Visit note: loader for a row of machine tools

The customer runs about forty machining cells and does its own repairs. It wants an overhead linear gantry with a vertical axis that lifts parts in and out of the machines. With the other sites that have asked, we expect 150 a year.

**Work**
- 40 kg at the tool flange, gripper included.
- Travel: at least 2,000 mm along, 400 mm down.
- Speed: 5 m/s along, 0.6 m/s vertically.
- Mechanics rated for 2,500 N along and 1,300 N vertically, whatever motor is ordered.
- One loading cycle every 15 s, with two 2 m traverses, three shifts.
- The load must stay up when power fails.

**Fits**
- Four posts at 728 mm centres, faces 160 mm wide, drilled to our pattern. Their heights scatter by ±2.5 mm. Space behind the beam is free outside the end posts.
- Length up to 3,200 mm; up to 500 mm forward of the post faces; up to 1,100 mm above the middle of the post fixings.
- Raised, the tool flange may hang no more than 150 mm below that middle, to pass over the machines.
- Up to 220 kg, for the hall's crane.
- Existing grippers: four M8 on 40 x 56 mm, two 9 mm centring sleeves 90 mm apart, 8 mm forward of the pattern's middle.
- Two 8 mm lines of the customer's own must reach the tool.
- Servo drives and 24 V supply stand in the customer's cabinet.

**Surroundings and upkeep**
- Dry hall, dust and some chips, no spray, behind a guard.
- Fitters want to renew the horizontal drive's wearing parts with the vertical axis in place, and grease from outside.

**Price**
Our making cost should stay below €9,000 with motors, without drives.

---

**What the loads come to**

I take 19 kg for the carriage and 28 kg for the rising part, both estimates. With 40 kg of payload, 87 kg moves along the beam. Braking from 5 m/s in 0.6 m is 5²/(2 x 0.6) = 20.8 m/s², so the drive needs 87 x 20.8 = 1,810 N. Two traverses mean four ramps of 0.24 s in 15 s: 1,810 x √(0.96/15) = 460 N effective, before friction.

The worst case for the guides is this braking with the payload fully lowered.

**Decisions**

1. **A belt drives the long axis.** A ball screw with a 40 mm lead would need 7,500 rpm for 5 m/s, while a 35 mm core 2.5 m long whirls at about 1,070 rpm. A rack would put the motor and gearbox, 19 kg, on the carriage. A linear motor needs magnets along the whole beam, which the cost aim rules out. The belt is HTD 8M, 45 mm wide, with steel cords, on 29-tooth pulleys that advance it 232 mm a turn.

2. **One 3:1 planetary stage.** At 3,900 rpm it gives 3,900/3 x 0.232/60 = 5.03 m/s. A 5:1 stage would stop at 3.0 m/s. Without gears the 7.7 Nm motor gives 7.7/0.0369 = 209 N, less than the 460 N needed. With 3:1 and 95 % efficiency it gives 590 N rated and 2,080 N peak. The mechanics are laid out for 2,500 N, or 92 Nm at the pulley.

3. **The whole vertical profile rises.** A fixed column with a moving slide would always hang its stroke over the machines. Here the slide stays on the carriage, and profile, motor and tool go up together. The flange then ends 113 mm below the beam's middle.

4. **A 25 x 10 ball screw lifts it, without a gearbox.** 1,300 N needs 1,300 x 0.01/(2π x 0.9) = 2.3 Nm, plus 2.25 Nm idle torque: 4.6 Nm from a 5.7 Nm motor. On the belt pulley used for Y, the same load would need 48 Nm and a reducer, and the load would hang on a belt. 3,600 rpm gives 0.6 m/s. A ball screw does not lock itself, and its idle friction is no safe hold, so the motor has a spring-applied brake. That brake leaves with the motor, so a lock plate stands on the slide's side. One of its three M8 screws moves to the thread beside it and reaches into the profile as a locking pin, which carries the loaded ram's 68 kg, or 670 N, during repairs and any work below. That bends the screw with 670 N x 9.75 mm = 6.5 Nm, or about 250 MPa, where grade 8.8 yields at 640 MPa. It goes in with the flange 128 mm below the beam's middle and the drives off; a ram that can't be raised must first be propped from below.

5. **The strokes set the profiles.** Beam: 283 mm carriage + 12 mm for buffers + 2,289 mm stroke = 2,584 mm. Vertical profile: 203 + 12 + 487 = 702 mm. Both are 6063 extrusions; at 150 a year the dies pay. A welded steel beam would need its slots and belt passage made separately. The belt returns inside the beam, and slots take the mounts and switches.

6. **One wide size 35 rail lies below the belt.** Two ball blocks stand 164 mm apart. The rail sits on a milled seat and shoulder.

7. **The vertical rail is held between two shoulders.** Braking 40 kg at the lowest flange gives 832 N x 0.625 m/0.114 m + 416 N = 5.0 kN sideways on one block. The ram's own mass may bring it to 5.7 kN, an estimate still to be tested. Every 100 mm that the payload's centre hangs below the flange adds 0.7 kN. An M6 rail screw holds about 1.4 kN by friction, and a block spans two at most. So the size 25 rail lies in a groove 23.1 mm wide and 3 mm deep. It is screwed against one shoulder, and retaining compound fills the 0.1 mm at the other.

8. **The belt opens at the carriage ends.** Clamps and tension screws go in behind two end covers, so the belt is changed with the vertical axis in place. Each clamp moves 4 mm either way, 16 mm in all; pretension of 2,500 N stretches the belt by about 9 mm.

9. **Two plates join the axes.** The vertical slide is screwed to the adapter plate from behind. Four M8 screws from the front then hang the complete vertical axis on the carriage plate. With a single plate, the slide's screws would have to be reached from the beam side.

10. **Pulleys go in from above.** Cheeks of 79 mm pass through the 80 mm bearing bore, so pulley and both bearings form one cartridge. Pretension loads each 6010 bearing with 2.5 kN. With a rating of about 21.6 kN, life is (21.6/2.5)³ million turns x 0.232 m, about 150,000 km.

11. **Dirt is kept out where it matters.** A 0.1 mm steel band closes the slot that runs along the vertical screw. The long beam gets no band, since there is no spray and the cost aim counts.

12. **Closed energy chains carry the cables.** The horizontal one lies in a trough on the beam. The vertical one has two free comb teeth for the customer's lines. The 10 and 7 mm cables fill the 17 mm cable clips, so these lines have four clips of their own: two on ears of the mast, one on the carriage bracket and one on the vertical profile. The vertical chain's cables are types for a moving bend radius of 7.5 diameters.

13. **Each post gets a slotted mounting plate and a levelling screw,** with ±3 mm of travel.

**Making**

- Extruded, sawn, then drilled in jigs: beam, vertical profile, trough base and walls. Rail seats are milled on the first two.
- Milled from 6061: housings, slides, plates, caps, motor flange, nut driver and mounting parts. Casting dies do not pay at 150 a year.
- Laser cut: end covers, lock plate and switch flags. Cut and bent from stainless 304: chain and distributor brackets, trough supports.
- Turned from stainless 303: pulleys and cheeks; pulley grooves are form-milled. The clamp blocks are milled from the same steel.
- Investment cast: belt clamps, whose tooth grooves come with the casting.
- Moulded in ABS: belt covers. Milled from acetal: band saddle and deflectors; turned from it: sealing discs.
- Bought: motors, gearbox, couplings, guides, screw, bearings, belt, chains, switches, distributor, buffers.

**Assembly**

1. Screw the rail to the beam and run the blocks on. Slide in the slot nuts for the trough supports and the cable inlet, since the housings will close the slots' ends.
2. Build each pulley cartridge into its housing, then pin and screw the housings to the beam.
3. Fit the slide, clamps and belt; tension it; fit the end covers.
4. Fit coupling, coupling housing, gearbox and motor.
5. Fit mounting plates, trough, carriage plate and the chain's mast, whose screws the vertical axis will cover.
6. Build the vertical axis aside. Let the retaining compound cure before the blocks go on, and clamp the band only after the slide is on. Finish with the adapter plate.
7. Hang it on the carriage; add chains, cables and distributor.
8. Level the beam on the posts; test limits, brakes and stop circuit.

**Check against the brief**

| Target | Verdict |
|---|---|
| 40 kg, 15 s cycle | 460 N effective against 590 N rated, 1,810 N peak against 2,080 N; friction, the inertia of rotor and pulleys, and the guide load to be tested; the life of belt, guides and ball screw in three shifts is still to be worked out |
| Travel 2,000 / 400 mm | met: 2,289 / 487 mm; 2,169 / 449 mm between end switches |
| 5 and 0.6 m/s | met by gearing: 5.03 and 0.6 m/s |
| 2,500 N along | laid out for it, to be tested; this motor reaches 2,080 N |
| 1,300 N vertical | laid out for it, to be tested; the motor gives 1,950 N rated |
| Load stays up | brake in the motor, locking pin for repairs; to be tested |
| Length, forward depth | met: 2,878 mm, at most 3,200 mm with shock absorbers, and 452 of 500 mm |
| Height above fixings | met: 972 of 1,100 mm, buffer squeezed |
| Raised flange | met: 113 mm below the middle, 127 mm at the end switch, where 150 mm are allowed |
| 220 kg | 185 kg by estimate; 322 mm more beam, at about 34 kg/m with rail and trough, adds 11 kg, so it must be weighed with the shock absorbers |
| Posts | met: 728 mm centres, kits up to 144 mm wide, ±3 mm |
| Gripper pattern | met: four M8 on 40 x 56 mm, two 9 mm seats 90 mm apart and 8 mm forward |
| Drives and 24 V supply in the cabinet | met: none on the gantry; the cabinet plugs into the cable inlet |
| Two 8 mm lines | met: room for them in both chains, and clips of their own on mast, carriage bracket and vertical profile |
| Dust and chips | to be tested; the front belt run lies open |
| Upkeep | met: belt changed from the carriage ends, pulleys with their bearings lifted out from above, nipples on the slides' sides and ends |
| €9,000 | not costed; served by extrusions, milling without casting dies, and the uncovered beam; all parts must be priced before release |

**Weak spots I accept**

- The horizontal end switches stop the axis only from 1.5 m/s, the limit until it is referenced.
- A stalled ram can push with 4,600 N even with the drive limited to 6 A, so the guard is essential.
- The compound beside the vertical rail bears in compression only and depends on a clean groove.
- The cable inlet and cables stand about 35 mm behind the post faces, outside the first post.

**Weak spots I do not accept**

The buffers take about 14 J, or the loaded axis at 0.5 m/s; at 5 m/s it carries 1,090 J, so the drive must ramp down before its software limits. A failed drive or belt will not do that, so before release both ends need shock absorbers that stop the loaded axis from 5 m/s against the drive's push; the beam may grow by up to 322 mm for them. Those 161 mm an end still mean at least 78 m/s², or 21 kN on one vertical block with the payload lowered, so the drive allows full speed only with the ram raised. There the payload puts 5.3 kN on it, but without payload the ram's own 28 kg, centred about 0.45 m above the slide's middle, puts about 10 kN on the upper block, by estimate. A safe stop at the beam's ends is still missed: the shock absorbers' stroke, force and seats, the longer beam and the speed allowed with the ram lowered have to be worked out, and housings and vertical rail must still be checked for that stop. The model has the 2,584 mm beam with buffers alone.

The stalled ram's 4,600 N is 3.5 times the 1,300 N the vertical axis is laid out for, so before release screw, bearings and nut driver must be checked for it, or the drive's limit lowered.

design.py (build123d, millimetres) builds the pieces and their assembly, and ends with product, the parts list, where each made piece names the folder of its shop programs. Its other words: bodies: what moves as one, the first standing still; joins: how the copies of a body hold; joints: a tree, each at 0 in the pose drawn; stops: copies that meet at the end of a range; loops: pins that close a linkage; couples: gears, screws, belts and cables; cables: drawn only; order: each copy with the way it comes from, and how far; show: about six seconds of the product at work; stands: false if it is held, hung or bolted down; mounted: what a wall, door or bench holds; bends: pressed aside as the other moves; edge: stands at a table's edge; yearly: how many are made in a year; spec: the ratings, loads, sizes and flows of such a product; drives: what moves each axis; tools: tool points with their payload; unit: two parts of one bought reducer or screw; tolerances: datums, sizes and fits that matter, by piece. Part 1 of 5:

FILE: design.py
"""Linear gantry: a toothed-belt axis (Y) along the beam carries a ball-screw axis (Z) whose profile rises and falls."""

import math
from collections import namedtuple

from build123d import *


# Heights count from the middle of the beam, y from its back face, x from its drive end or from the middle of the carriage.
PX, NX, PY, NY, PZ, NZ = (1, 0, 0), (-1, 0, 0), (0, 1, 0), (0, -1, 0), (0, 0, 1), (0, 0, -1)
SIDES = (-1, 1)
LEAD_IN = 0.5
SPIGOT_PLAY = 0.1
RUBBER_RIB = 0.8  # what a push-in part's ribs are larger than its hole

# ISO metric screws; on the carriage and the Z axis they go in with medium threadlocker
PITCH = {3: 0.5, 4: 0.7, 5: 0.8, 6: 1, 8: 1.25, 10: 1.5}
TAP_DRILL = {3: 2.5, 4: 3.3, 5: 4.2, 6: 5, 8: 6.8, 10: 8.5}
CLEARANCE = {3: 3.4, 4: 4.5, 5: 5.5, 6: 6.6, 8: 9, 10: 11}
COUNTERBORE = {4: 8, 5: 10, 6: 11, 8: 15}
HEAD = {3: 5.5, 4: 7, 5: 8.5, 6: 10, 8: 13, 10: 16}
HEX_KEY = {3: 2.5, 4: 3, 5: 4, 6: 5, 8: 6, 10: 8}
BUTTON_HEAD = {4: (7.6, 2.2, 2.5), 6: (10.5, 3.3, 4)}
COUNTERSINK = 2.24
DOWEL, DOWEL_LENGTH = 8, 20
DOWEL_SLOT_TRAVEL, DOWEL_SLOT_PLAY, DOWEL_ZONE = 2, 0.02, 0.015  # of two dowels far apart, the second stands in a slot; close ones are reamed within this zone
SEAT_STOCK = 1  # what the extrusions carry on their rail seats and shoulders, to be milled off

# Grease ways: a funnel nipple M6, a drilling, and an O-ring 3 x 1.5 where it passes into the next piece
GREASE_WAY, NIPPLE, NIPPLE_LENGTH, NIPPLE_ACCESS, PORT_OFFSET = 3, 6, 5.5, 11, 26
PORT_CORD, PORT_RECESS, PORT_DEPTH = 1.5, 6.5, 1.2

# Beam
BEAM_LENGTH, BEAM_TOP, BEAM_FACE, BEAM_EDGE = 2584, 84.5, -118, -110
BEAM_WALL = 6
TSlot = namedtuple("TSlot", "mouth lip width depth")
MOUNT_SLOT, TROUGH_SLOT, SWITCH_SLOT = TSlot(8.2, 4.5, 16.5, 13), TSlot(5.3, 2, 11, 7.6), TSlot(5.3, 1.5, 6.6, 10)
MOUNT_SLOT_Y, SWITCH_SLOT_Y = -25, -100
BACK_SLOT_Z = 32
TIE_Y, TIE_Z = -10, (-63, 0, 63)
PINS, PIN, PIN_LENGTH = [(-48, -76), (-108, -40)], 6, 20
BELT_GROOVE_HALF, BELT_GROOVE_FLOOR = 26.5, -106
EARTH_X, LUG_THICK, LUG_LENGTH, LUG_BARREL = 245, 1, 22, 7

# Y guide: wide profile rail, size 35
Guide = namedtuple("Guide", "rail_width rail_height width height length under across along thread")
Y_GUIDE = Guide(69, 19, 100, 35, 102.6, 4, 76, 50, 8)
RAIL_SEAT, RAIL_Z, RAIL_ROWS, RAIL_PITCH, RAIL_SINK, RAIL_END_GAP = -115, -40, 40, 80, 9, 1
RAIL_SCREWS = [(BEAM_LENGTH / 2 + (k - 15.5) * RAIL_PITCH, RAIL_Z + s * RAIL_ROWS / 2) for k in range(32) for s in SIDES]
SEAT_EDGE, STRIP_WIDTH, STRIP_THICK = -3, 64, 0.3
RAIL_HOLE, RAIL_THREAD_ZONE = 7, 0.3  # ISO 273 coarse, as wide rails have it; the beam's threads lie within this zone
Y_BLOCK_X = 82

# Belt drive: 8 mm pitch, 29 teeth, 232 mm a turn; 2,500 N of pretension stretch the belt by about 9 mm
BELT_PITCH, BELT_WIDTH, BELT_BACK, BELT_Z = 8, 45, 2.2, 42
TEETH, PULLEY_OD = 29, 72.5
GROOVE_DEPTH, GROOVE_RADIUS, GROOVE_FLANK, GROOVE_TIP = 3.6, 2.63, 7, 1  # ISO 13050 H8M, for the HTD 8M belt
Y_FEED = BELT_PITCH * TEETH
PULLEY_X, PULLEY_Y, PULLEY_BORE, PULLEY_FACE = 70, -80.5, 32, BELT_WIDTH + 2
CHEEK, CHEEK_THICK, CHEEK_FLARE, CHEEK_HUB, CHEEK_LENGTH, CHEEK_BORE = 79, 2.5, 0.6, 56, 3.5, 50.1
Bearing = namedtuple("Bearing", "bore outside width inner outer")
B6010, B7202, B6002 = Bearing(50, 80, 16, 60, 71), Bearing(15, 35, 11, 22, 28), Bearing(15, 32, 9, 20.4, 20.5)
BEARING_SPAN, JOURNAL = PULLEY_FACE + 2 * CHEEK_LENGTH, B6010.bore + 0.012  # k5
BEARING_Z = (BELT_Z - BEARING_SPAN / 2 - B6010.width, BELT_Z + BEARING_SPAN / 2)
RING_Z, RING_THICK, RING_GROOVE, RING_GROOVE_WIDTH = BEARING_Z[1] + B6010.width, 2.5, 83.5, 2.65  # DIN 472, 80 x 2.5
BELT_INNER = PULLEY_Y - PULLEY_OD / 2
BELT_OUTER = BELT_INNER - BELT_BACK

# End housings, covers and buffers
HOUSING_LENGTH, HOUSING_DEPTH, HOUSING_TOP, HOUSING_NOSE, HOUSING_CURVE = 147, 143, 93, 122, 75
REGISTER, REGISTER_DEPTH, THROUGH_BORE = 95, 3, 73
KIT_HOLES = [(a * 47, PULLEY_Y + b * 40) for a in SIDES for b in SIDES]
FOOT_HOLE_Y, FOOT_HOLE_Z = -31, (-62, -31, 31, 62)
WINDOW, WINDOW_RADIUS = 87, 8.5
MOUTH_DEPTH, MOUTH_HALF = 30, 25  # so far the window is open toward the front, under the cover, to lead the belt in
COVER_Z, COVER_HALF, COVER_RISE, COVER_CROWN, COVER_EDGE, COVER_WALL, COVER_SETBACK, COVER_LEAN = 31, 42, 11, 150, 12, 2, 1, 3
COVER_BEND_X, COVER_BEND_RADIUS, COVER_BEND = 66, 60, 11  # its nose follows the housing's front
RECESS_Z, RECESS_HALF, RECESS_START, RECESS_TIP, RECESS_TIP_RADIUS, RECESS_SLOPE, RECESS_FLOOR = 37, 32, 85, 144, 3.2, 20, -119.5  # pointed recess at the cover's nose; its floor at the tip
COVER_PEGS, PEG, PEG_BORE, PEG_LENGTH = [(-40, -22), (-40, 22), (-60, 0)], 6, 4, 6
GROMMET, GROMMET_LENGTH, GROMMET_GRIP = 9, 7, 0.2
BUFFER, BUFFER_LENGTH, BUFFER_HEIGHT, BUFFER_POCKET, BUFFER_STEM, BUFFER_STEM_LENGTH = 16, 20, 6, 20, 8, 8
BUFFER_SINK, Y_BUFFER = BUFFER_LENGTH - BUFFER_HEIGHT, (-130, 79)
DISC, DISC_THICK = REGISTER - 0.3, 3.2
CORD, CORD_GLAND, CORD_GROOVE = 1.5, 1.2, 2  # the discs' O-ring, squeezed by a fifth
NOTCH, NOTCH_ROOT, NOTCH_UNDERCUT, NOTCH_RELIEF = 10, 42, 4, 1.2

# Y drive
NECK_TOP, NECK_CURVE, NECK_BORE, NECK_SPIGOT, NECK_REGISTER_DEPTH, NECK_SINK, NECK_COUNTERBORE = 160, 115, 72, 2.5, 5, 43, 14
GEAR_RATIO, GEAR_PILOT, GEAR_FLANGE, GEAR_FLANGE_THICK, GEAR_HOLES = 3, 80, 126, 20, 53
GEAR_BODY, GEAR_ADAPTER, GEAR_ADAPTER_Z, GEAR_HEIGHT, GEAR_SHAFT, GEAR_SHAFT_LENGTH = 118, 144, 117, 184, 25, 34
Motor = namedtuple("Motor", "square flange seams length dome corner scoop spigot circle bolt shaft shaft_length plug_x plug_z plug_reach")
Y_MOTOR = Motor(142, 12, (176, 240), 282, 11, 20, 282, 130, 165, 10, 24, 50, -34, 210, 30)  # IEC 60072: F165
Z_MOTOR = Motor(100, 10, (150, 189), 232, 10, 6, 74, 95, 115, 8, 19, 40, 20, 148, 40)  # IEC 60072: F115
Coupling = namedtuple("Coupling", "outside hub spider screw reach seat")
Y_COUPLING, Z_COUPLING = Coupling(65, 20, 18, 8, 22, 8), Coupling(42, 19, 12, 5, 14.5, 5)
MANDREL_LENGTH, MANDREL_SEAT, CONE, CONE_TIP, CONE_LENGTH = 32, -12, 24, 18, 18
SUN_COLLAR_Z, Y_KEY_HOLE, Z_KEY_HOLE = 150, 16, 10
Y_SPIDER_Z = NECK_TOP - GEAR_SHAFT_LENGTH - Y_COUPLING.spider

# Carriage
CARRIAGE_X = 1280
SLIDE_HALF, SLIDE_TOP, SLIDE_BACK, SLIDE_FACE, END_COVER = 137.5, BEAM_TOP, -120, -172, 4
SLIDE_FLOOR, SLIDE_BOTTOM = RAIL_SEAT - Y_GUIDE.height, RAIL_Z - Y_GUIDE.width / 2
WEB_HALF, POCKET_RADIUS = 53, 6.5
CLAMP_X, CLAMP_LENGTH, CLAMP_HALF, CLAMP_NECK, CLAMP_BACK, CLAMP_SPLIT, CLAMP_PLAY = 93, 64, 31.5, 25, BELT_GROOVE_FLOOR - 1, -128, 0.6
CLAMP_ROWS, CLAMP_PIN, CLAMP_PIN_LENGTH, BELT_SQUEEZE = 27.2, 4, 12, 0.3
CLAMP_SCREWS, CLAMP_PINS = [(a * 20, b * CLAMP_ROWS) for a in SIDES for b in SIDES], [(0, s * CLAMP_ROWS) for s in SIDES]
TENSION_Y, LOCK_Z, LOCK_LENGTH, LOCK_THREAD = -130, 12, 20, 16  # each clamp can be set 4 mm in or out
GUIDE_PINS, GUIDE_PIN_LENGTH, GUIDE_PIN_SEAT = [(-141, s * 14.5) for s in SIDES], 40, 15
END_COVER_SCREWS = [(-161, -58), (-161, 72)]
Y_FLAG_X, Y_FLAG_WIDTH, Y_FLAG_THICK, Y_FLAG_Y, Y_FLAG_SCREWS = -90, 30, 2, (-170, -95), (-160, -135)
Y_BLADE_LENGTH, Y_BLADE_WIDTH = 80, 12  # the flag's blade stays over a switch from the trip to the squeezed buffer
Y_BLADE_X = (-Y_FLAG_WIDTH / 2, Y_BLADE_LENGTH - Y_FLAG_WIDTH / 2)
FLAG_SHIM = 1  # picked from 0.1 to 2 to suit the beam, so that the flag passes 1 mm over the switches
PLATE_FACE, ADAPTER_FACE, ADAPTER_HALF, RECESS_DEPTH = -197, -227, 110, 9
PLATE_HALF = SLIDE_HALF + END_COVER
PLATE_SCREWS = [(s * x, z) for s in SIDES for x, z in ((82, -40), (25, -68), (40, 46))]
PLATE_DOWELS = [(s * 115, -56) for s in SIDES]
ADAPTER_SCREWS = [(a * 92, b * 62) for a in SIDES for b in SIDES]
ADAPTER_DOWELS = [(s * 92, 38) for s in SIDES]
Y_RANGE = (PLATE_HALF + BUFFER_HEIGHT - CARRIAGE_X, BEAM_LENGTH - PLATE_HALF - BUFFER_HEIGHT - CARRIAGE_X)

# Z axis: profile rail size 25, ball screw 25 x 10
Z_GUIDE = Guide(23, 18, 48, 33, 82.6, 7, 35, 35, 6)
Z_HALF, Z_FRONT, Z_BACK, Z_FOOT, Z_HEAD = 53.5, -339, -265, -98, 604
Z_RAIL_X, Z_RAIL_SEAT, Z_SEAT_EDGE, Z_SLOT_Y = -25, -276, -50, -307
Z_GROOVE_DEPTH, Z_GROOVE_ROOM = 3, 0.1  # the rail's groove; the room takes the scatter of the rail's width, and is filled with retaining compound
Z_GROOVE, Z_LEDGE = (Z_RAIL_X - Z_GUIDE.rail_width / 2 - Z_GROOVE_ROOM, Z_RAIL_X + Z_GUIDE.rail_width / 2), Z_RAIL_SEAT + Z_GROOVE_DEPTH
Z_RAIL_SCREWS = [(Z_FOOT + Z_HEAD) / 2 + (k - 5.5) * 60 for k in range(12)]
Z_PORTS, Z_PINS = [(-45, -331), (45, -331), (-45, -285), (45, -274)], [(30, -331), (-30, -282)]
SCREW_X, SCREW_Y, SCREW, SCREW_LEAD, SCREW_END = 22, -298, 25, 10, 12
CHAMBER, DRIVER_SLOT = 49, 12
Z_SLIDE_HALF, Z_SLIDE_BOTTOM, Z_SLIDE_TOP, Z_SKIRT = 58, -77, 126, -263
Z_SHOULDER, Z_SKIRT_X = Z_RAIL_X + Z_GUIDE.width / 2, Z_RAIL_X - Z_GUIDE.width / 2 - 0.5
PUSH_Y, PUSH_LENGTH = -248, 8  # set screws that press the blocks against the shoulder
Z_SLIDE_FLOOR, Z_SLIDE_MID = Z_RAIL_SEAT + Z_GUIDE.height, (Z_SLIDE_BOTTOM + Z_SLIDE_TOP) / 2
Z_BLOCK_Z = [Z_SLIDE_MID + s * 57 for s in SIDES]
Z_SLIDE_SCREWS = [(s * 25, z) for s in SIDES for z in (-66, 46)]
Z_SLIDE_DOWELS, Z_SCREW_SEAT = [(25, -32), (-25, 12)], -214
DRIVER, DRIVER_LENGTH, DRIVER_HALF, DRIVER_NECK, DRIVER_FLOOR, DRIVER_ROWS, DRIVER_RADIUS = 46, 56, 22, 10, -253, 16.5, 3.2
DRIVER_SCREWS = [(SCREW_X + a * DRIVER_ROWS, Z_SLIDE_MID + b * 22) for a in SIDES for b in SIDES]
DRIVER_PINS, DRIVER_PIN, DRIVER_PIN_LENGTH = [(SCREW_X + s * DRIVER_ROWS, Z_SLIDE_MID - s * 8) for s in SIDES], 5, 12
NUT, NUT_LENGTH, NUT_THREAD, NUT_PITCH, NUT_NOSE, NUT_GROOVE = 42, 50, 35, 1.5, 20, 17
BAND_WIDTH, BAND_THICK, BAND_CHANNEL, BAND_RADIUS, BAND_RAMP = 20, 0.1, 22, 30, 86
BAND_POCKET, BAND_POCKET_DEPTH, BAND_POCKET_RADIUS, BAND_SCREW_LENGTH = 5, 11, 2.2, 20
MAGNET_X, MAGNET_WIDTH, MAGNET_THICK = 8.5, 2.5, 1.5
SADDLE_THICK, SADDLE_HALF, GLIDER_PLAY = 3, 36, 0.3
DEFLECTOR_END, DEFLECTOR_LENGTH, DEFLECTOR_SCREW, DEFLECTOR_SEAT = 97, 26, 79, 8  # from the middle of the slide
CAP_THICK, CAP_BACK, Z_BUFFER = 30, -242, (46, -254)
HEAD_LEFT, HEAD_CHAMFER, Z_REGISTER, Z_REGISTER_DEPTH = -54, 7, 62, 4.2
Z_SPIGOT, SHIM_BORE, SHIM_THICK = 4, 25, 1
Z_NECK_HEIGHT, Z_NECK_BORE, Z_NECK_FLOOR, Z_FLANGE_THICK, Z_FLANGE_SINK = 59, 50, 4, 16, 10.5
Z_NECK_Z = Z_HEAD + CAP_THICK
Z_FLANGE_Z = Z_NECK_Z + Z_NECK_HEIGHT
Z_MOTOR_Z = Z_FLANGE_Z + Z_FLANGE_THICK
Z_BEARING_TOP = Z_NECK_Z - Z_SPIGOT - SHIM_THICK
Z_BEARING_Z, Z_SPIDER_Z = Z_BEARING_TOP - 2 * B7202.width, Z_NECK_Z + 24
Z_NECK_SCREWS = [(SCREW_X + a * 38, SCREW_Y + b * 14) for a in SIDES for b in SIDES]
LOCKNUT, LOCKNUT_HEIGHT, FOOT_BEARING_Z, FOOT_FLOAT, FOOT_RELIEF, FOOT_RELIEF_DEPTH = 25, 9, Z_FOOT - 12, 1, 26, 2
FOOT_SEAT_Z, SCREW_THREAD_END = FOOT_BEARING_Z - FOOT_FLOAT, Z_BEARING_TOP + LOCKNUT_HEIGHT + LEAD_IN
TOOL_Y, TOOL_FACE = -298, Z_FOOT - CAP_THICK
SLEEVE, SLEEVE_SEAT = 9, 2.1  # a centring sleeve 9 x 4 stands half in its H7 seat, and half in the tool
TOOL_HOLES, TOOL_SEATS = [(x, TOOL_Y + b * 28) for x in (-20, 20) for b in SIDES], [(s * 45, TOOL_Y - 8) for s in SIDES]
Z_FLAG_X, Z_FLAG_Z, Z_FLAG_WIDTH, Z_FLAG_THICK, Z_FLAG_TIP, Z_FLAG_SCREW_Y = -Z_HALF - 1, 12, 34, 4, -315, -235  # it stays over a switch from the trip to the squeezed buffer
Z_FLAG_SCREWS = [Z_FLAG_Z + s * 6 for s in SIDES]
LOCK_PLATE_Y, LOCK_PLATE_Z, LOCK_PLATE_SCREWS, LOCK_SPOT = (-286, -234), (63, 123), [(-246, z) for z in (72, 93, 114)], (-276, 93)  # at the lock spot a screw reaches from the slide into the raised profile
Z_RANGE = (Z_SLIDE_TOP + BUFFER_HEIGHT - Z_HEAD, Z_SLIDE_BOTTOM - BUFFER_HEIGHT - Z_FOOT)

# Trough and energy chains
TROUGH_START, TROUGH_LENGTH, TROUGH_Y, TROUGH_WIDTH, TROUGH_Z, TROUGH_THICK = 112, 2448, -100, 150, 140, 20
ANGLE_FOOT, ANGLE_HEIGHT, ANGLE_THICK, TROUGH_ROWS = 22, 36, 4, 63
SUPPORT_X, SUPPORT_FOOT_SCREWS, SUPPORT_SCREW_X = [205 + 725 * k for k in range(4)], (-48, -24), 28
Chain = namedtuple("Chain", "width pitch lids first bend last")  # lids on a link; links in the first run, joints in the bend, links in the last run
Y_CHAIN = Chain(140, 62.5, 2, 27, 7, 9)
Z_CHAIN = Chain(85, 36, 1, 14, 7, 10)
LINK_SWING = 30  # from the straight stop to the radius stop; the bends lie at 26 degrees a joint, and tighten as they roll and at the end of Y's travel
LINK_HEIGHT, LINK_INNER, LINK_SIDE, LINK_LID, LINK_SEAM, LINK_MARK, LINK_PANEL = 54, 13, 3, 2, 2.2, 1, (16, 22)
LINK_KNUCKLE, LINK_CHEEK, LINK_PIN, LINK_PLAY, LINK_STOP, SHINGLE, SHINGLE_ANGLES = 4, 9, 10, 0.15, 12, 1.2, (-8, 22)
LINK_WALL = LINK_SIDE + 2 * LINK_KNUCKLE
LINK_OUTER = LINK_INNER - LINK_HEIGHT
END_LENGTH, END_WALL, END_SCREW, END_SINK = 34, 14, 23, 5
Y_CHAIN_START = (TROUGH_START + 2 + END_LENGTH, TROUGH_Y, TROUGH_Z + TROUGH_THICK + ANGLE_THICK - LINK_OUTER)
Z_CHAIN_START = (-79, -393.5, 10)
COMB_PITCH, COMB_TOP, COMB_THICK, COMB_TOOTH, COMB_ROOT, TIE_X = 11, -19, 3, 5, 21, 26  # tie comb in each end link
TIE_WIDTH, TIE_THICK = 3.6, 1
Lane = namedtuple("Lane", "d count y_tooth z_tooth")  # the cables on one tooth of the combs; the other teeth are free for the tool's lines
LANES = {"Power": Lane(10, 1, 1, 0), "Encoder": Lane(7, 1, -1, -1), "Switch": Lane(3, 2, -3, 1)}
BUNDLE, PAIR, CLIP_WIDTH, CLIP_THICK, CLIP_LUG = 17, 6, 12, 1.5, 8.5  # cable clips for all the cables and for two switch leads
BRACKET_THICK, MAST_HALF, MAST_SCREWS = 5, 70, [(s * 58, z) for s in SIDES for z in (15, 66)]
MAST_FACE, SHELF_RELIEF = PLATE_FACE - BRACKET_THICK, 5  # the shelf ends so far behind the chain's last pivot
MAST_CLIP_X, MAST_CLIP_Z, CRADLE_CLIP, RAM_CLIP_Y, RAM_CLIP_Z, LEAD_CLIPS = -60, (370, 195), (-262, 2), -312, (190, 365, 540), [(30, 10), (-30, -62)]
CRADLE_SCREWS, ARM_SCREWS, ARM_HEIGHT = [(-92, -12), (-92, 16)], (15, 40), 56
TOOL_LINES, MAST_LINE_X, MAST_LINE_Z, MAST_EAR, CRADLE_LINE, RAM_LINE_Z = 16, -98, (330, 210), 12, (-300, 2), -55  # clips for the tool's two 8 mm lines; the mast has an ear for each of its two
ARM_TIP = Z_CHAIN_START[1] - Z_CHAIN.width / 2 - 4

# Mounting kits
KIT_X = [340 + 728 * k for k in range(4)]
BACK_PLATE_HALF, BACK_PLATE_THICK, BACK_PLATE_TOP, BACK_PLATE_EAR = 70, 12, 112, 122
FRAME_BOLTS = [(a * 58, b * 107) for a in SIDES for b in SIDES]  # their 20 mm washers pass over the end housing at any level
JAW_LENGTH, JAW_DEPTH, JAW_NOSE, JAW_SCREW_X, JAW_SCREW_Z, JAW_SINK = 90, 33, 4, 20, 100, 13  # profile clamp: 9 mm holes, 40 apart
JAW_LIP, JAW_NOSE_WIDTH = MOUNT_SLOT_Y + MOUNT_SLOT.mouth / 2, 7.5
JAW_HEEL, JAW_RELIEF, LEVEL_TRAVEL = 6, 0.6, 6
LEVEL_LENGTH, LEVEL_DEPTH, LEVEL_HEIGHT, LEVEL_Z, LEVEL_SLOT, LEVEL_SLOT_WIDTH, LEVEL_SLOT_X = 144, 30, 42, -173, 52, 13, 40
LEVEL_Y, LEVEL_SCREW, LEVEL_SCREW_HEAD = BACK_PLATE_THICK - LEVEL_DEPTH / 2, 90, 6.4
BEAM_HEIGHT = BACK_PLATE_TOP + LEVEL_SCREW + LEVEL_SCREW_HEAD

# Switches and signal distributor
SWITCH_LENGTH, SWITCH_WIDTH, SWITCH_HEIGHT = 32, 5, 6
Y_TRIP, Z_TRIPS = 60, (14, 24)  # a flag reaches its switch so far before the buffer; Z going up, and going down
Y_SWITCH_X = [CARRIAGE_X + Y_FLAG_X + end + edge - s * Y_TRIP for end, edge, s in zip(Y_RANGE, Y_BLADE_X, SIDES)]
Z_SWITCH_Z = [Z_FLAG_Z - end + s * (Z_FLAG_WIDTH / 2 - trip) for end, trip, s in zip(Z_RANGE[::-1], Z_TRIPS, SIDES)]
PERCH_X, PERCH_HALF, PERCH_THICK, PERCH_TOP, PERCH_DEPTH, PERCH_LIP, PERCH_SCREWS = 211, 68, 3, 236, 55, 24, (-47, 0, 47)
BOX_LENGTH, BOX_WIDTH, BOX_HEIGHT, BOX_Y, BOX_SCREW_X = 126, 42, 21, -150, 56
SOCKET_TOP, TRUNK_TOP = BOX_HEIGHT + 1, BOX_HEIGHT + 12
SOCKETS = [(x, y) for y in (9, -9) for x in (-35, -14, 7)]
SOCKET, TRUNK, TRUNK_X, LAMP_OFFSET, LAMP = 10, 15, 38, (9, 4), 3.3
TRUNK_CIRCLE, TRUNK_ANGLES = 5.5, (-33, 33, 90, 135, 180, 225, 270)  # M12, 8 poles, A-coded, IEC 61076-2-101: the key toward +x, pin 8 in the middle
TRUNK_PINS = [tuple(Vector(TRUNK_CIRCLE / 2, 0).rotate(Axis.Z, angle))[:2] for angle in TRUNK_ANGLES] + [(0, 0)]
LAMPS = [(x + LAMP_OFFSET[0], y + math.copysign(LAMP_OFFSET[1], y)) for x, y in SOCKETS] + [(TRUNK_X, 13)]
POWER_PLUG, ENCODER_PLUG, SWITCH_PLUG, TRUNK_PLUG = (27, 42, 23), (15, 36, 12), (10, 15, 8), (15, 20, 12)  # diameter, length, thread
PLUG_NOSE, PLUG_INSERT, PLUG_OUTLET = 5, 4, (-1, 1, 0)
INLET_X, INLET_GLANDS, EARTH_GLAND_Z = 100, (-44, -21, -1, 22, 45), -15


# ---------------------------------------------------------------- features

Drilling = namedtuple("Drilling", "kind d depth along points through sink sink_depth")


def tapped(size, depth, along, points, through=False):
    return Drilling("tap", size, depth, along, points, through, 0, 0)


def drilled(d, depth, along, points, through=True):
    return Drilling("drill", d, depth, along, points, through, 0, 0)


def counterbored(size, depth, sink_depth, along, points):
    return Drilling("drill", CLEARANCE[size], depth, along, points, True, COUNTERBORE[size], sink_depth)


def countersunk(size, depth, along, points):
    return Drilling("drill", CLEARANCE[size], depth, along, points, True, COUNTERSINK * size, 0)


def reamed(d, depth, along, points):
    return Drilling("ream", d, depth, along, points, False, d + 2 * LEAD_IN, 0)


def buffer_holes(point, along):
    """The pocket in which a buffer bulges, and the hole for its stem."""
    return Drilling("drill", BUFFER_STEM, BUFFER_SINK + BUFFER_STEM_LENGTH + 1, along, [point], False, BUFFER_POCKET, BUFFER_SINK)


def grease_way(depth, along, points, d=GREASE_WAY):
    """Drilled 1 mm past the middle of what it meets at that depth."""
    return drilled(d, depth + 1, along, points, through=False)


def grease_port(depth, along, points, d=GREASE_WAY):
    """A grease way with a recess for its O-ring."""
    return grease_way(depth, along, points, d)._replace(sink=PORT_RECESS, sink_depth=PORT_DEPTH)


def nipple_holes(depth, along, points):
    return [tapped(NIPPLE, NIPPLE_LENGTH + 1, along, points), grease_way(depth, along, points)]


def core_depth(hole):
    """How deep the first drill goes: a blind thread has three pitches of run-out, a blind reamer half a millimetre."""
    return hole.depth + (0 if hole.through or hole.kind == "drill" else 0.5 if hole.kind == "ream" else 3 * PITCH[hole.d])


def core_size(hole):
    return TAP_DRILL[hole.d] if hole.kind == "tap" else hole.d - 0.2 if hole.kind == "ream" else hole.d


def drill(holes):
    inward = dict(align=(Align.CENTER, Align.CENTER, Align.MIN), mode=Mode.SUBTRACT)
    for hole in holes:
        with Locations(*[Plane(point, z_dir=hole.along) for point in hole.points]):
            Cylinder(hole.d / 2, hole.depth, **inward)
            if core_depth(hole) > hole.depth:
                Cylinder(core_size(hole) / 2, core_depth(hole), **inward)
            if hole.sink_depth:
                Cylinder(hole.sink / 2, hole.sink_depth, **inward)
            elif hole.sink:
                Cone(hole.sink / 2, hole.d / 2 - 0.1, (hole.sink - hole.d) / 2 + 0.1, **inward)


def at_x(x, spots):
    return [(x, y, z) for y, z in spots]


def at_y(y, spots):
    return [(x, y, z) for x, z in spots]


def at_z(z, spots):
    return [(x, y, z) for x, y in spots]


def block(xs, ys, zs, mode=Mode.ADD):
    with Locations(tuple(sum(span) / 2 for span in (xs, ys, zs))):
        Box(*(abs(b - a) for a, b in (xs, ys, zs)), mode=mode)


def patch(us, vs, radius=0, mode=Mode.ADD):
    with Locations((sum(us) / 2, sum(vs) / 2)):
        size = abs(us[1] - us[0]), abs(vs[1] - vs[0])
        RectangleRounded(*size, radius, mode=mode) if radius else Rectangle(*size, mode=mode)


def rod(d, start, along, length, mode=Mode.ADD):
    with Locations(Plane(start, z_dir=along)):
        Cylinder(d / 2, length, align=(Align.CENTER, Align.CENTER, Align.MIN), mode=mode)


def turned(profile, centre=(0, 0), mode=Mode.ADD):
    """Revolves (diameter, z) corners about an upright axis."""
    with BuildSketch(Plane((*centre, 0), x_dir=PX, z_dir=NY)) as section:
        Polygon(*[(d / 2, z) for d, z in profile], align=None)
    revolve(section.sketch, Axis((*centre, 0), PZ), mode=mode)


def bore(d, mouth, floor, centre=(0, 0)):
    """An upright bore with a lead-in at its mouth."""
    way = math.copysign(LEAD_IN, floor - mouth)
    turned([(0, mouth), (d + 2 * LEAD_IN, mouth), (d, mouth + way), (d, floor), (0, floor)], centre, Mode.SUBTRACT)


def spigot(d, root, tip, centre=(0, 0)):
    """An upright spigot with a lead-in at its tip."""
    way = math.copysign(LEAD_IN, root - tip)
    turned([(0, root), (d, root), (d, tip + way), (d - 2 * LEAD_IN, tip), (0, tip)], centre)


def first_dowel(seats):
    return seats._replace(points=seats.points[:1])


def dowel_slot(seats):
    """For the second of two dowels; it points at the first, and so only keeps the piece from turning."""
    first, second = map(Vector, seats.points)
    with BuildSketch(Plane(second, x_dir=first - second, z_dir=seats.along)) as slot:
        SlotOverall(seats.d + DOWEL_SLOT_TRAVEL, seats.d + DOWEL_SLOT_PLAY)
    return slot.sketch


def cut_dowel_slot(seats):
    extrude(dowel_slot(seats), seats.depth, dir=seats.along, mode=Mode.SUBTRACT)


def ring(inside, outside, z0, z1):
    with BuildPart() as part:
        turned([(inside, z0), (outside, z0), (outside, z1), (inside, z1)])
    return part.part


def chamfered(us, vs, corner, z=0):
    with BuildSketch(Plane.XY.offset(z)) as outline:
        patch(us, vs)
        chamfer(outline.vertices(), corner)
    return outline.sketch


def square(side, corner, z=0):
    return chamfered((-side / 2, side / 2), (-side / 2, side / 2), corner, z)


def t_slot(slot, mouth, angle, wall=0):
    """A T-slot that runs inward from its mouth at the angle; with a wall, the metal that surrounds it."""
    with Locations(Location(mouth, angle)):
        if wall:
            patch((0, slot.depth + wall), (-slot.width / 2 - wall, slot.width / 2 + wall), mode=Mode.SUBTRACT)
        else:
            patch((0, slot.lip), (-slot.mouth / 2, slot.mouth / 2), mode=Mode.SUBTRACT)
            patch((slot.lip, slot.depth), (-slot.width / 2, slot.width / 2), 0.5, Mode.SUBTRACT)


Fold = namedtuple("Fold", "plane path thick radius span")


def folded(fold):
    """Sheet bent along a middle line, across the span."""
    with BuildSketch(fold.plane.offset(fold.span[0])) as edge:
        with BuildLine():
            FilletPolyline(*fold.path, radius=fold.radius + fold.thick / 2)
        trace(line_width=fold.thick)
    extrude(edge.sketch, fold.span[1] - fold.span[0], dir=fold.plane.z_dir)


def corners(half, centre=(0, 0)):
    return [(centre[0] + a * half, centre[1] + b * half) for a in SIDES for b in SIDES]


def bolt_circle(motor, centre=(0, 0)):
    return corners(motor.circle / 2 * math.sqrt(0.5), centre)


# ---------------------------------------------------------------- beam and Y guide

def beam_section(stock=0):
    """With stock on the rail's seat and shoulder, as it is extruded."""
    seat, shoulder = RAIL_SEAT - stock, RAIL_Z - Y_GUIDE.rail_width / 2 + stock
    slots = [(MOUNT_SLOT, (MOUNT_SLOT_Y, s * BEAM_TOP), -90 * s) for s in SIDES] + [(MOUNT_SLOT, (0, s * BACK_SLOT_Z), 180) for s in SIDES]
    slots += [(SWITCH_SLOT, (SWITCH_SLOT_Y, BEAM_TOP), -90)]
    inside = BEAM_TOP - BEAM_WALL
    with BuildSketch() as voids:
        patch((-BEAM_WALL, RAIL_SEAT + 14), (-inside, -BEAM_WALL / 2))
        patch((-BEAM_WALL, -57), (BEAM_WALL / 2, inside))  # the belt's return run
        patch((-57 - BEAM_WALL, BELT_GROOVE_FLOOR + BEAM_WALL), (BEAM_WALL / 2, inside))
        for slot in slots:
            t_slot(*slot, wall=3.5)
        for z in TIE_Z:
            patch((0, TIE_Y - 10), (z - 10, z + 10), mode=Mode.SUBTRACT)
        for s in SIDES:
            patch((0, TIE_Y - 10), (s * TIE_Z[2], s * BEAM_TOP), mode=Mode.SUBTRACT)
            patch((MOUNT_SLOT_Y, -57), (s * 68, s * BEAM_TOP), mode=Mode.SUBTRACT)
        fillet(voids.vertices(), 1.5)
    with BuildSketch() as section:
        Polygon((0, -BEAM_TOP), (0, BEAM_TOP), (BEAM_EDGE, BEAM_TOP), (BEAM_EDGE, 80), (BEAM_FACE, 76), (BEAM_FACE, 0), (RAIL_SEAT - 2, SEAT_EDGE), (seat, SEAT_EDGE),
                (seat, shoulder), (RAIL_SEAT - 2.5, shoulder), (RAIL_SEAT - 2.5, -79), (BEAM_EDGE, -BEAM_TOP), align=None)
        patch((BEAM_FACE, BELT_GROOVE_FLOOR), (BELT_Z - BELT_GROOVE_HALF, BELT_Z + BELT_GROOVE_HALF), mode=Mode.SUBTRACT)
        for slot in slots:
            t_slot(*slot)
        add(voids.sketch, mode=Mode.SUBTRACT)
    return section.sketch


BEAM_ENDS = ((0, PX), (BEAM_LENGTH, NX))
BEAM_HOLES = [tapped(6, 14, PY, at_y(RAIL_SEAT, RAIL_SCREWS), through=True),
              *[tapped(8, 25, way, [(x, TIE_Y, z) for z in TIE_Z]) for x, way in BEAM_ENDS],
              *[reamed(PIN, PIN_LENGTH / 2 + 1, way, at_x(x, PINS)) for x, way in BEAM_ENDS],
              tapped(6, 13, NY, [(EARTH_X, 0, 0)])]


def make_beam():
    with BuildPart() as part:
        extrude(Plane.YZ * beam_section(), BEAM_LENGTH, dir=PX)
        drill(BEAM_HOLES)
    return part.part


def rail_section(guide, play=0):
    """Seat at v = 0, with a ball track along each flank."""
    half, track = guide.rail_width / 2 + play, guide.rail_height - 6
    with BuildSketch() as section:
        patch((-half, half), (0, guide.rail_height + play))
        for s in SIDES:
            patch((s * (half - 2.5), s * (half + 5)), (track - 3 + play, track + 3 - play), 1, Mode.SUBTRACT)
    return section.sketch


def guide_block(guide):
    """Runs along z; the rail's seat is at y = 0, the mounting face at y = height. It takes its grease through a port in that face."""
    steel = guide.length - 22
    with BuildPart() as part:
        block((-guide.width / 2, guide.width / 2), (guide.under, guide.height), (-steel / 2, steel / 2))
        block((1 - guide.width / 2, guide.width / 2 - 1), (guide.under, guide.height - 1), (-guide.length / 2, guide.length / 2))  # end caps and wipers
        extrude(rail_section(guide, 0.04), guide.length, both=True, mode=Mode.SUBTRACT)
        for hole in guide_block_holes(guide):
            for point in hole.points:
                rod(hole.d, point, hole.along, hole.depth, Mode.SUBTRACT)
        drill([grease_port(guide.height - guide.rail_height - 3, NY, [(0, guide.height, PORT_OFFSET)])])
    return part.part


def make_port_ring():
    with BuildPart() as part:
        Torus((GREASE_WAY + PORT_CORD) / 2, PORT_CORD / 2)
    return part.part


def make_grease_nipple():
    """Funnel type, for a needle-pointed grease gun."""
    with BuildPart() as part:
        with BuildSketch():
            RegularPolygon(3.5, 6, major_radius=False)
        extrude(amount=3)
        spigot(NIPPLE, 0, -NIPPLE_LENGTH)
        turned([(0, 3), (5, 3), (2, 1.5), (2, -NIPPLE_LENGTH), (0, -NIPPLE_LENGTH)], mode=Mode.SUBTRACT)
    return part.part


def guide_block_holes(guide):
    return [tapped(guide.thread, 9, NY, [(a * guide.across / 2, guide.height, b * guide.along / 2) for a in SIDES for b in SIDES])]


def make_y_rail():
    top = RAIL_SEAT - Y_GUIDE.rail_height
    with BuildPart() as part:
        extrude(Plane((RAIL_END_GAP, RAIL_SEAT, RAIL_Z), x_dir=NZ, z_dir=NX) * rail_section(Y_GUIDE), BEAM_LENGTH - 2 * RAIL_END_GAP, dir=PX)
        drill([counterbored(6, Y_GUIDE.rail_height, RAIL_SINK, PY, at_y(top, RAIL_SCREWS))._replace(d=RAIL_HOLE)])
        block((0, BEAM_LENGTH), (top, top + STRIP_THICK), (RAIL_Z - STRIP_WIDTH / 2, RAIL_Z + STRIP_WIDTH / 2), Mode.SUBTRACT)
    return part.part


def make_rail_strip():
    """Trimmed to fit between the end housings; its edges clip over the rail"""
    with BuildPart() as part:
        block((0, BEAM_LENGTH), (0, STRIP_THICK), (-STRIP_WIDTH / 2, STRIP_WIDTH / 2))
    return part.part


# ---------------------------------------------------------------- end housings, pulleys and belt

def housing_plan(curve, z, hand=-1):
    """Seen from above: the beam's end is at x = 0, and the front curves back toward the outer end."""
    with BuildSketch(Plane.XY.offset(z)) as plan:
        with BuildLine():
            Polyline((hand * HOUSING_LENGTH, -HOUSING_NOSE), (hand * HOUSING_LENGTH, 0), (0, 0), (0, -HOUSING_DEPTH), (hand * curve, -HOUSING_DEPTH))
            TangentArc((hand * curve, -HOUSING_DEPTH), (hand * HOUSING_LENGTH, -HOUSING_NOSE), tangent=(hand, 0))
        make_face()
    return plan.sketch


def belt_mouth():
    with BuildSketch() as mouth:
        patch((-HOUSING_DEPTH - 2 * WINDOW_RADIUS, PULLEY_Y - WINDOW / 2 + 2 * WINDOW_RADIUS), (BELT_Z - MOUTH_HALF, BELT_Z + MOUTH_HALF), WINDOW_RADIUS)
    return mouth.sketch


def nose_recess(hand):
    """Its sloping floor runs out under the cover; a blade goes in here to lift the cover."""
    floor = Pos(hand * RECESS_TIP, RECESS_FLOOR, RECESS_Z) * Rot(0, 0, hand * RECESS_SLOPE) * Plane.XZ.location
    start = -hand * (RECESS_TIP - RECESS_START) / math.cos(math.radians(RECESS_SLOPE))
    with BuildSketch() as recess:
        with BuildLine():
            for s in SIDES:
                TangentArc((start, s * RECESS_HALF), (0, 0), tangent=(hand, -0.1 * s))
            Line((start, -RECESS_HALF), (start, RECESS_HALF))
        make_face()
        fillet(recess.vertices(), RECESS_TIP_RADIUS)
    return floor * recess.sketch


def belt_window():
    with BuildSketch() as window:
        with Locations((PULLEY_Y, BELT_Z)):
            RectangleRounded(WINDOW, BEARING_SPAN, WINDOW_RADIUS)
    return window.sketch


def housing_seats(hand):
    return reamed(PIN, PIN_LENGTH / 2 + 1, (hand, 0, 0), at_x(0, PINS))


def housing_holes(hand):
    outer, inward, outward = hand * HOUSING_LENGTH, (-hand, 0, 0), (hand, 0, 0)
    ties, middle = [(TIE_Y, z) for z in TIE_Z], HOUSING_LENGTH / 2 + 1
    return [counterbored(8, middle, 9, inward, at_x(outer, ties))._replace(through=False),
            drilled(CLEARANCE[8], middle, outward, at_x(0, ties), through=False),
            tapped(10, 15, inward, [(outer, FOOT_HOLE_Y, z) for z in FOOT_HOLE_Z]),
            first_dowel(housing_seats(hand)),
            buffer_holes((0, *Y_BUFFER), outward),
            drilled(GROMMET, GROMMET_LENGTH + 1, PY, [(-hand * x, -HOUSING_DEPTH, COVER_Z + z) for x, z in COVER_PEGS], through=False),
            tapped(8, 16, NZ, [(hand * PULLEY_X + x, y, HOUSING_TOP) for x, y in KIT_HOLES])]


def end_housing(hand):
    axis, seat = (hand * PULLEY_X, PULLEY_Y), HOUSING_TOP - REGISTER_DEPTH
    with BuildPart() as part:
        extrude(housing_plan(HOUSING_CURVE, -HOUSING_TOP, hand), 2 * HOUSING_TOP, dir=PZ)
        for s in SIDES:
            bore(REGISTER, s * HOUSING_TOP, s * seat, axis)
        bore(B6010.outside, seat, BEARING_Z[0], axis)
        rod(THROUGH_BORE, (*axis, -seat), PZ, 2 * seat, Mode.SUBTRACT)
        rod(RING_GROOVE, (*axis, RING_Z), PZ, RING_GROOVE_WIDTH, Mode.SUBTRACT)
        extrude(Plane.YZ * belt_window(), PULLEY_X, dir=(hand, 0, 0), mode=Mode.SUBTRACT)
        extrude(Plane.YZ * belt_mouth(), MOUTH_DEPTH, dir=(hand, 0, 0), mode=Mode.SUBTRACT)
        extrude(nose_recess(hand), COVER_RISE, dir=Vector(NY).rotate(Axis.Z, hand * RECESS_SLOPE), mode=Mode.SUBTRACT)
        drill(housing_holes(hand))
        cut_dowel_slot(housing_seats(hand))
    return part.part


def make_drive_housing():
    return end_housing(-1)


def make_idler_housing():
    return end_housing(1)


def cover_dome(wall=0, past=0):
    """The belt cover's arch, sunk into the housing's front: straight, bent with the front, and turned into a round nose. With a wall, its hollow."""
    crown, half, base = wall - HOUSING_DEPTH - COVER_RISE, COVER_HALF - wall, COVER_EDGE - HOUSING_DEPTH + wall
    with BuildSketch() as arch:
        patch((crown - 1, base), (-half, half))
        with Locations((crown + COVER_CROWN - wall, 0)):
            Circle(COVER_CROWN - wall, mode=Mode.INTERSECT)
        fillet([v for v in arch.vertices() if v.X < base - 1], COVER_EDGE - wall)
    section, bend = Plane.YZ.offset(-COVER_BEND_X) * arch.sketch, Axis((-COVER_BEND_X, COVER_BEND_RADIUS - HOUSING_DEPTH, 0), NZ)
    with BuildPart() as nose:
        revolve(split(section, Plane.XY, mode=Mode.PRIVATE), Axis((-COVER_BEND_X, 0, 0), NY), 180)
    with BuildPart() as part:
        extrude(section, COVER_BEND_X + past, dir=PX)
        revolve(section, bend, COVER_BEND)
        add(nose.part.rotate(bend, COVER_BEND))
    return part.part


def cover_seat():
    """The housing's front, carried on past the beam's end."""
    with BuildPart() as part:
        extrude(housing_plan(HOUSING_CURVE, -HOUSING_TOP), 2 * HOUSING_TOP, dir=PZ)
        block((0, HOUSING_LENGTH), (-HOUSING_DEPTH, 0), (-HOUSING_TOP, HOUSING_TOP))
    return part.part


def cover_peg():
    """With its draft and lead-in; it is cored up to the dome, so that it leaves no sink mark."""
    with BuildPart() as part:
        turned([(PEG_BORE - 0.4, -COVER_RISE), (PEG + 0.4, -COVER_RISE), (PEG + 0.1, 0), (PEG - 0.05, PEG_LENGTH - LEAD_IN), (PEG - 2 * LEAD_IN, PEG_LENGTH), (PEG_BORE, PEG_LENGTH)])
    return part.part


def make_belt_cover():
    """A domed shell over the belt's mouth, open toward the beam, and pushed by three pegs into rubber grommets in the housing."""
    with BuildPart() as pegs:
        with Locations(*[Plane((x, -HOUSING_DEPTH, z), x_dir=PX, z_dir=PY) for x, z in COVER_PEGS]):
            add(cover_peg())
        add(cover_dome(COVER_WALL / 2), mode=Mode.INTERSECT)
    with BuildPart() as part:
        add(cover_dome())
        add(cover_dome(COVER_WALL, past=1), mode=Mode.SUBTRACT)
        add(cover_seat(), mode=Mode.SUBTRACT)
        split(bisect_by=Plane((-COVER_SETBACK, -HOUSING_DEPTH, 0), z_dir=Vector(NX).rotate(Axis.Z, -COVER_LEAN)))
        add(pegs.part)
    return part.part


def make_peg_grommet():
    return ring(PEG - GROMMET_GRIP, GROMMET + GROMMET_GRIP, -GROMMET_LENGTH, 0)


def pulley_profile(stock=0):
    """(diameter, z) from the lower end to the upper; stock is left on the journals for grinding."""
    journal, end = JOURNAL + 2 * stock, BEARING_SPAN / 2 + B6010.width
    half = [(PULLEY_OD, PULLEY_FACE / 2), (journal, PULLEY_FACE / 2), (journal, end - LEAD_IN - stock), (JOURNAL - 2 * LEAD_IN, end)]
    return [(d, -z) for d, z in half[::-1]] + half


def groove_tip(rim):
    """Centre of the radius that leads from a groove's flank onto the land: across, and height over the rim; rim is the pulley's radius, or None for a flat land."""
    flank = math.radians(GROOVE_FLANK)
    start = Vector(0, GROOVE_RADIUS - GROOVE_DEPTH) + Vector(math.cos(flank), -math.sin(flank)) * (GROOVE_RADIUS + GROOVE_TIP)
    up = Vector(math.sin(flank), math.cos(flank))
    if rim is None:
        return start + up * ((-GROOVE_TIP - start.Y) / up.Y)
    out = start + Vector(0, rim)
    return start + up * (math.sqrt(out.dot(up) ** 2 - out.length**2 + (rim - GROOVE_TIP) ** 2) - out.dot(up))


def tooth_gap(rim=None):
    """The round H8M groove with its rounded entries, open toward +y; the land lies at y = 0."""
    tip, flank = groove_tip(rim), math.radians(GROOVE_FLANK)
    normal, outward = Vector(math.cos(flank), -math.sin(flank)), (tip + Vector(0, rim)).normalized() if rim else Vector(0, 1)
    right = [Vector(0, GROOVE_RADIUS - GROOVE_DEPTH) + normal * GROOVE_RADIUS, tip - normal * GROOVE_TIP, tip + outward * GROOVE_TIP, tip + outward * 2 * GROOVE_TIP]
    left = [Vector(-point.X, point.Y) for point in right]
    with BuildSketch() as gap:
        with BuildLine():
            ThreePointArc(left[0], (0, -GROOVE_DEPTH), right[0])
            for side in (left, right):
                wall = Line(side[0], side[1])
                TangentArc(side[1], side[2], tangent=wall % 1)
            Polyline(*left[2:], *right[:1:-1])
        make_face()
    return gap.sketch


def make_pulley():
    end = pulley_profile()[-1][1]
    with BuildPart() as part:
        turned([(0, -end), *pulley_profile(), (0, end)])
        for s in SIDES:
            bore(PULLEY_BORE, s * end, 0)
        with BuildSketch():
            with PolarLocations(PULLEY_OD / 2, TEETH):
                add(tooth_gap(PULLEY_OD / 2), rotation=-90)
        extrude(amount=BEARING_SPAN / 2, both=True, mode=Mode.SUBTRACT)
    return part.part


def make_pulley_cheek():
    """Keeps the belt off the bearing's standing ring; the inner ring holds it against the pulley."""
    with BuildPart() as part:
        turned([(CHEEK_BORE + 2 * LEAD_IN, 0), (PULLEY_OD, 0), (CHEEK, CHEEK_FLARE), (CHEEK, CHEEK_THICK), (CHEEK_HUB, CHEEK_THICK), (CHEEK_HUB, CHEEK_LENGTH),
                (CHEEK_BORE, CHEEK_LENGTH), (CHEEK_BORE, LEAD_IN)])
    return part.part


def inner_ring(bearing):
    middle, ball = bearing.width / 2, bearing.width / 4
    with BuildPart() as part:
        turned([(bearing.bore, 0), (bearing.inner, 0), (bearing.inner, bearing.width), (bearing.bore, bearing.width)])
        if bearing.outer - bearing.inner > 1:
            turned([(bearing.inner, middle - ball), (bearing.outer - 0.06, middle - ball), (bearing.outer - 0.06, middle + ball), (bearing.inner, middle + ball)])
    return part.part


def outer_ring(bearing):
    """With a seal on each side."""
    seal = min(bearing.inner + 0.4, bearing.outer)
    with BuildPart() as part:
        turned([(bearing.outer, 0), (bearing.outside, 0), (bearing.outside, bearing.width), (bearing.outer, bearing.width)])
        if seal < bearing.outer:
            for z0, z1 in ((0.5, bearing.width / 4 - 0.03), (bearing.width * 3 / 4 + 0.03, bearing.width - 0.5)):
                turned([(seal, z0), (bearing.outer, z0), (bearing.outer, z1), (seal, z1)])
    return part.part


def make_retaining_ring():
    with BuildPart() as part:
        with BuildSketch():
            Circle(RING_GROOVE / 2)
            with Locations((1.5, 0)):
                Circle(RING_GROOVE / 2 - 5.5, mode=Mode.SUBTRACT)
            with Locations((36.8, 9), (36.8, -9)):
                Circle(3.6)
                Circle(1.25, mode=Mode.SUBTRACT)
            patch((25, 50), (-6, 6), mode=Mode.SUBTRACT)
        extrude(amount=RING_THICK)
    return part.part


DISC_ROOT, DISC_LIP = REGISTER - 2 * CORD_GLAND, (DISC_THICK - CORD_GROOVE) / 2


def disc_notch(undercut=0):
    with BuildSketch() as notch:
        patch((NOTCH_ROOT - undercut, DISC), (-NOTCH / 2, NOTCH / 2), 2.2)
    return notch.sketch


def make_sealing_disc():
    """An O-ring in its rim holds it in the register, warm or cold. A blade goes through the notch and under the disc to lift it."""
    with BuildPart() as part:
        turned([(0, 0), (DISC, 0), (DISC, DISC_LIP), (DISC_ROOT, DISC_LIP), (DISC_ROOT, DISC_THICK - DISC_LIP), (DISC, DISC_THICK - DISC_LIP), (DISC, DISC_THICK), (0, DISC_THICK)])
        extrude(disc_notch(), DISC_THICK, mode=Mode.SUBTRACT)
        extrude(disc_notch(NOTCH_UNDERCUT), NOTCH_RELIEF, mode=Mode.SUBTRACT)
    return part.part


def make_disc_ring():
    with BuildPart() as part:
        Torus((REGISTER - CORD_GLAND) / 2, CORD / 2)
    return part.part

def make_belt():
    """The belt's back with its cords, drawn as one loop and without its teeth"""
    with BuildPart() as part:
        with BuildSketch():
            SlotCenterToCenter(BEAM_LENGTH + 2 * PULLEY_X, PULLEY_OD + 2 * BELT_BACK)
            SlotCenterToCenter(BEAM_LENGTH + 2 * PULLEY_X, PULLEY_OD, mode=Mode.SUBTRACT)
        extrude(amount=BELT_WIDTH / 2, both=True)
    return part.part


def ribbed_stem(hole, length):
    """(diameter, z) of a stem with two barbs, from its tip up to z = 0."""
    barbs = [(d, -length * share) for share in (0.6, 0.2) for d in (hole + RUBBER_RIB, hole)]
    return [(0, -length), (hole - 1, -length), *barbs, (hole, 0)]


def make_buffer():
    """Gives 6 mm, at about 5 kN and 14 J, before metal meets metal: the drive's peak force, or the loaded axis at 0.5 m/s. It is no stop from working speed."""
    with BuildPart() as part:
        turned([*ribbed_stem(BUFFER_STEM, BUFFER_STEM_LENGTH), (BUFFER, 0), (BUFFER, BUFFER_LENGTH - 1), (BUFFER - 2, BUFFER_LENGTH), (0, BUFFER_LENGTH)])
    return part.part


def blanking_plug(hole):
    """Keeps fingers and chips from the coupling behind a key hole."""
    with BuildPart() as part:
        turned([*ribbed_stem(hole, 6), (hole + 3, 0), (hole + 3, 1.5), (0, 1.5)])
    return part.part


# ---------------------------------------------------------------- motors, gearbox and couplings

DRIVE_AXIS = (-PULLEY_X, PULLEY_Y)
Y_NECK_HOLES = [counterbored(8, NECK_TOP - HOUSING_TOP, NECK_SINK, NZ, [(x - PULLEY_X, y, NECK_TOP) for x, y in KIT_HOLES])._replace(sink=NECK_COUNTERBORE),
                tapped(8, 18, NZ, at_z(NECK_TOP, corners(GEAR_HOLES, DRIVE_AXIS))),
                drilled(Y_KEY_HOLE, 62, NY, [(Y_COUPLING.reach - PULLEY_X, 0, Y_SPIDER_Z + Y_COUPLING.spider + Y_COUPLING.hub / 2)])]  # key to the coupling's clamp screw


def make_y_coupling_housing():
    with BuildPart() as part:
        extrude(housing_plan(NECK_CURVE, HOUSING_TOP), NECK_TOP - HOUSING_TOP, dir=PZ)
        spigot(REGISTER - SPIGOT_PLAY, HOUSING_TOP, HOUSING_TOP - NECK_SPIGOT, DRIVE_AXIS)
        bore(GEAR_PILOT, NECK_TOP, NECK_TOP - NECK_REGISTER_DEPTH, DRIVE_AXIS)
        rod(NECK_BORE, (*DRIVE_AXIS, NECK_TOP), NZ, NECK_TOP, Mode.SUBTRACT)
        drill(Y_NECK_HOLES)
    return part.part


GEAR_NECK, GEAR_TIES = 80, corners(38)
GEARBOX_CASE_HOLES = [tapped(6, 14, NZ, at_z(GEAR_ADAPTER_Z, GEAR_TIES))]
GEARBOX_ADAPTER_HOLES = [tapped(Y_MOTOR.bolt, 22, NZ, at_z(GEAR_HEIGHT, bolt_circle(Y_MOTOR))),
                         counterbored(6, GEAR_HEIGHT - GEAR_ADAPTER_Z, 14, NZ, at_z(GEAR_HEIGHT, GEAR_TIES)),
                         drilled(Y_KEY_HOLE, GEAR_ADAPTER / 2, NY, [(Y_COUPLING.reach, GEAR_ADAPTER / 2, SUN_COLLAR_Z + Y_COUPLING.hub / 2)])]
SUN, PLANET, GEAR_Z = 48, 24, (70, 100)  # pitch diameters in a ring of 96


def make_gearbox_case():
    with BuildPart() as part:
        extrude(square(GEAR_FLANGE, 6), GEAR_FLANGE_THICK / 2 - 0.3)
        extrude(square(GEAR_FLANGE, 6, GEAR_FLANGE_THICK / 2 + 0.3), GEAR_FLANGE_THICK / 2 - 0.3)
        spigot(GEAR_PILOT - SPIGOT_PLAY, 0, -4)
        rod(GEAR_BODY, (0, 0, 0), PZ, GEAR_ADAPTER_Z)
        spigot(GEAR_NECK - SPIGOT_PLAY, GEAR_ADAPTER_Z, GEAR_ADAPTER_Z + 11)
        ring_gear = SUN + 2 * PLANET + 0.4
        turned([(0, -4), (40.4, -4), (40.4, 4), (80, 4), (80, 56), (ring_gear, 56), (ring_gear, 112), (50.4, 112), (50.4, GEAR_HEIGHT), (0, GEAR_HEIGHT)], mode=Mode.SUBTRACT)
        drill([drilled(CLEARANCE[8], GEAR_FLANGE_THICK, PZ, at_z(0, corners(GEAR_HOLES))), *GEARBOX_CASE_HOLES])
    return part.part


def make_gearbox_adapter():
    """Goes on after the gearbox's own flange screws, which it covers."""
    with BuildPart() as part:
        extrude(square(GEAR_ADAPTER, 3, GEAR_ADAPTER_Z), GEAR_HEIGHT - GEAR_ADAPTER_Z)
        bore(Y_MOTOR.spigot, GEAR_HEIGHT, GEAR_HEIGHT - 5)
        bore(GEAR_NECK, GEAR_ADAPTER_Z, GEAR_HEIGHT)
        drill(GEARBOX_ADAPTER_HOLES)
    return part.part


def make_gearbox_output():
    """Planet carrier and output shaft, in one with the three planets"""
    with BuildPart() as part:
        spigot(GEAR_SHAFT, 0, -GEAR_SHAFT_LENGTH)
        turned([(0, -3), (40, -3), (40, 56), (48, 56), (48, 58), (92, 58), (92, GEAR_Z[0] - 1), (0, GEAR_Z[0] - 1)])
        with PolarLocations((SUN + PLANET) / 2, 3):
            with Locations((0, 0, sum(GEAR_Z) / 2)):
                Cylinder(PLANET / 2 - 0.1, GEAR_Z[1] - GEAR_Z[0])
                Cylinder(5, GEAR_Z[1] - GEAR_Z[0] + 4)
    return part.part


def make_gearbox_sun():
    """With a slit collar for the motor's shaft."""
    seat, top = GEAR_HEIGHT - Y_MOTOR.shaft_length - 1, SUN_COLLAR_Z + Y_COUPLING.hub
    with BuildPart() as part:
        turned([(0, GEAR_Z[0]), (SUN, GEAR_Z[0]), (SUN, GEAR_Z[1]), (36, GEAR_Z[1]), (36, 110), (50, 110), (50, seat), (32, seat), (32, SUN_COLLAR_Z),
                (Y_COUPLING.outside, SUN_COLLAR_Z), (Y_COUPLING.outside, top), (0, top)])
        bore(Y_MOTOR.shaft, top, seat)
        clamp_slit(Y_COUPLING, SUN_COLLAR_Z, seat)
    return part.part


MotorInside = namedtuple("MotorInside", "bore gap journal front winding rear brake encoder")


def motor_inside(motor):
    journal = 5 * math.ceil((motor.shaft + 1) / 5)
    front, rear = (4, 4 + motor.flange), (motor.seams[0] - 16, motor.seams[0] - 2)
    return MotorInside(motor.square - 16, motor.square / 2, journal, front, (front[1] + 6, rear[0] - 6), rear,
                       (motor.seams[0] + 4, motor.seams[1] - 4), (motor.seams[1] + 4, motor.length - 12))


def flutes(motor, z0, z1, offsets):
    with BuildSketch(Plane.XY.offset(z0)) as grooves:
        with PolarLocations(motor.square / 2, 4):
            with Locations(*[(0, k * motor.square / 6.4) for k in offsets]):
                Rectangle(3, motor.square / 45)
    extrude(grooves.sketch, z1 - z0, mode=Mode.SUBTRACT)


def scoops(motor, z0, z1):
    """Hollowed corners over the flange screws."""
    with BuildSketch(Plane.XY.offset(z0)) as hollows:
        with PolarLocations(motor.circle / 2 + motor.bolt / 2, 4, 45):
            Circle(motor.bolt * 1.5)
    extrude(hollows.sketch, z1 - z0, mode=Mode.SUBTRACT)
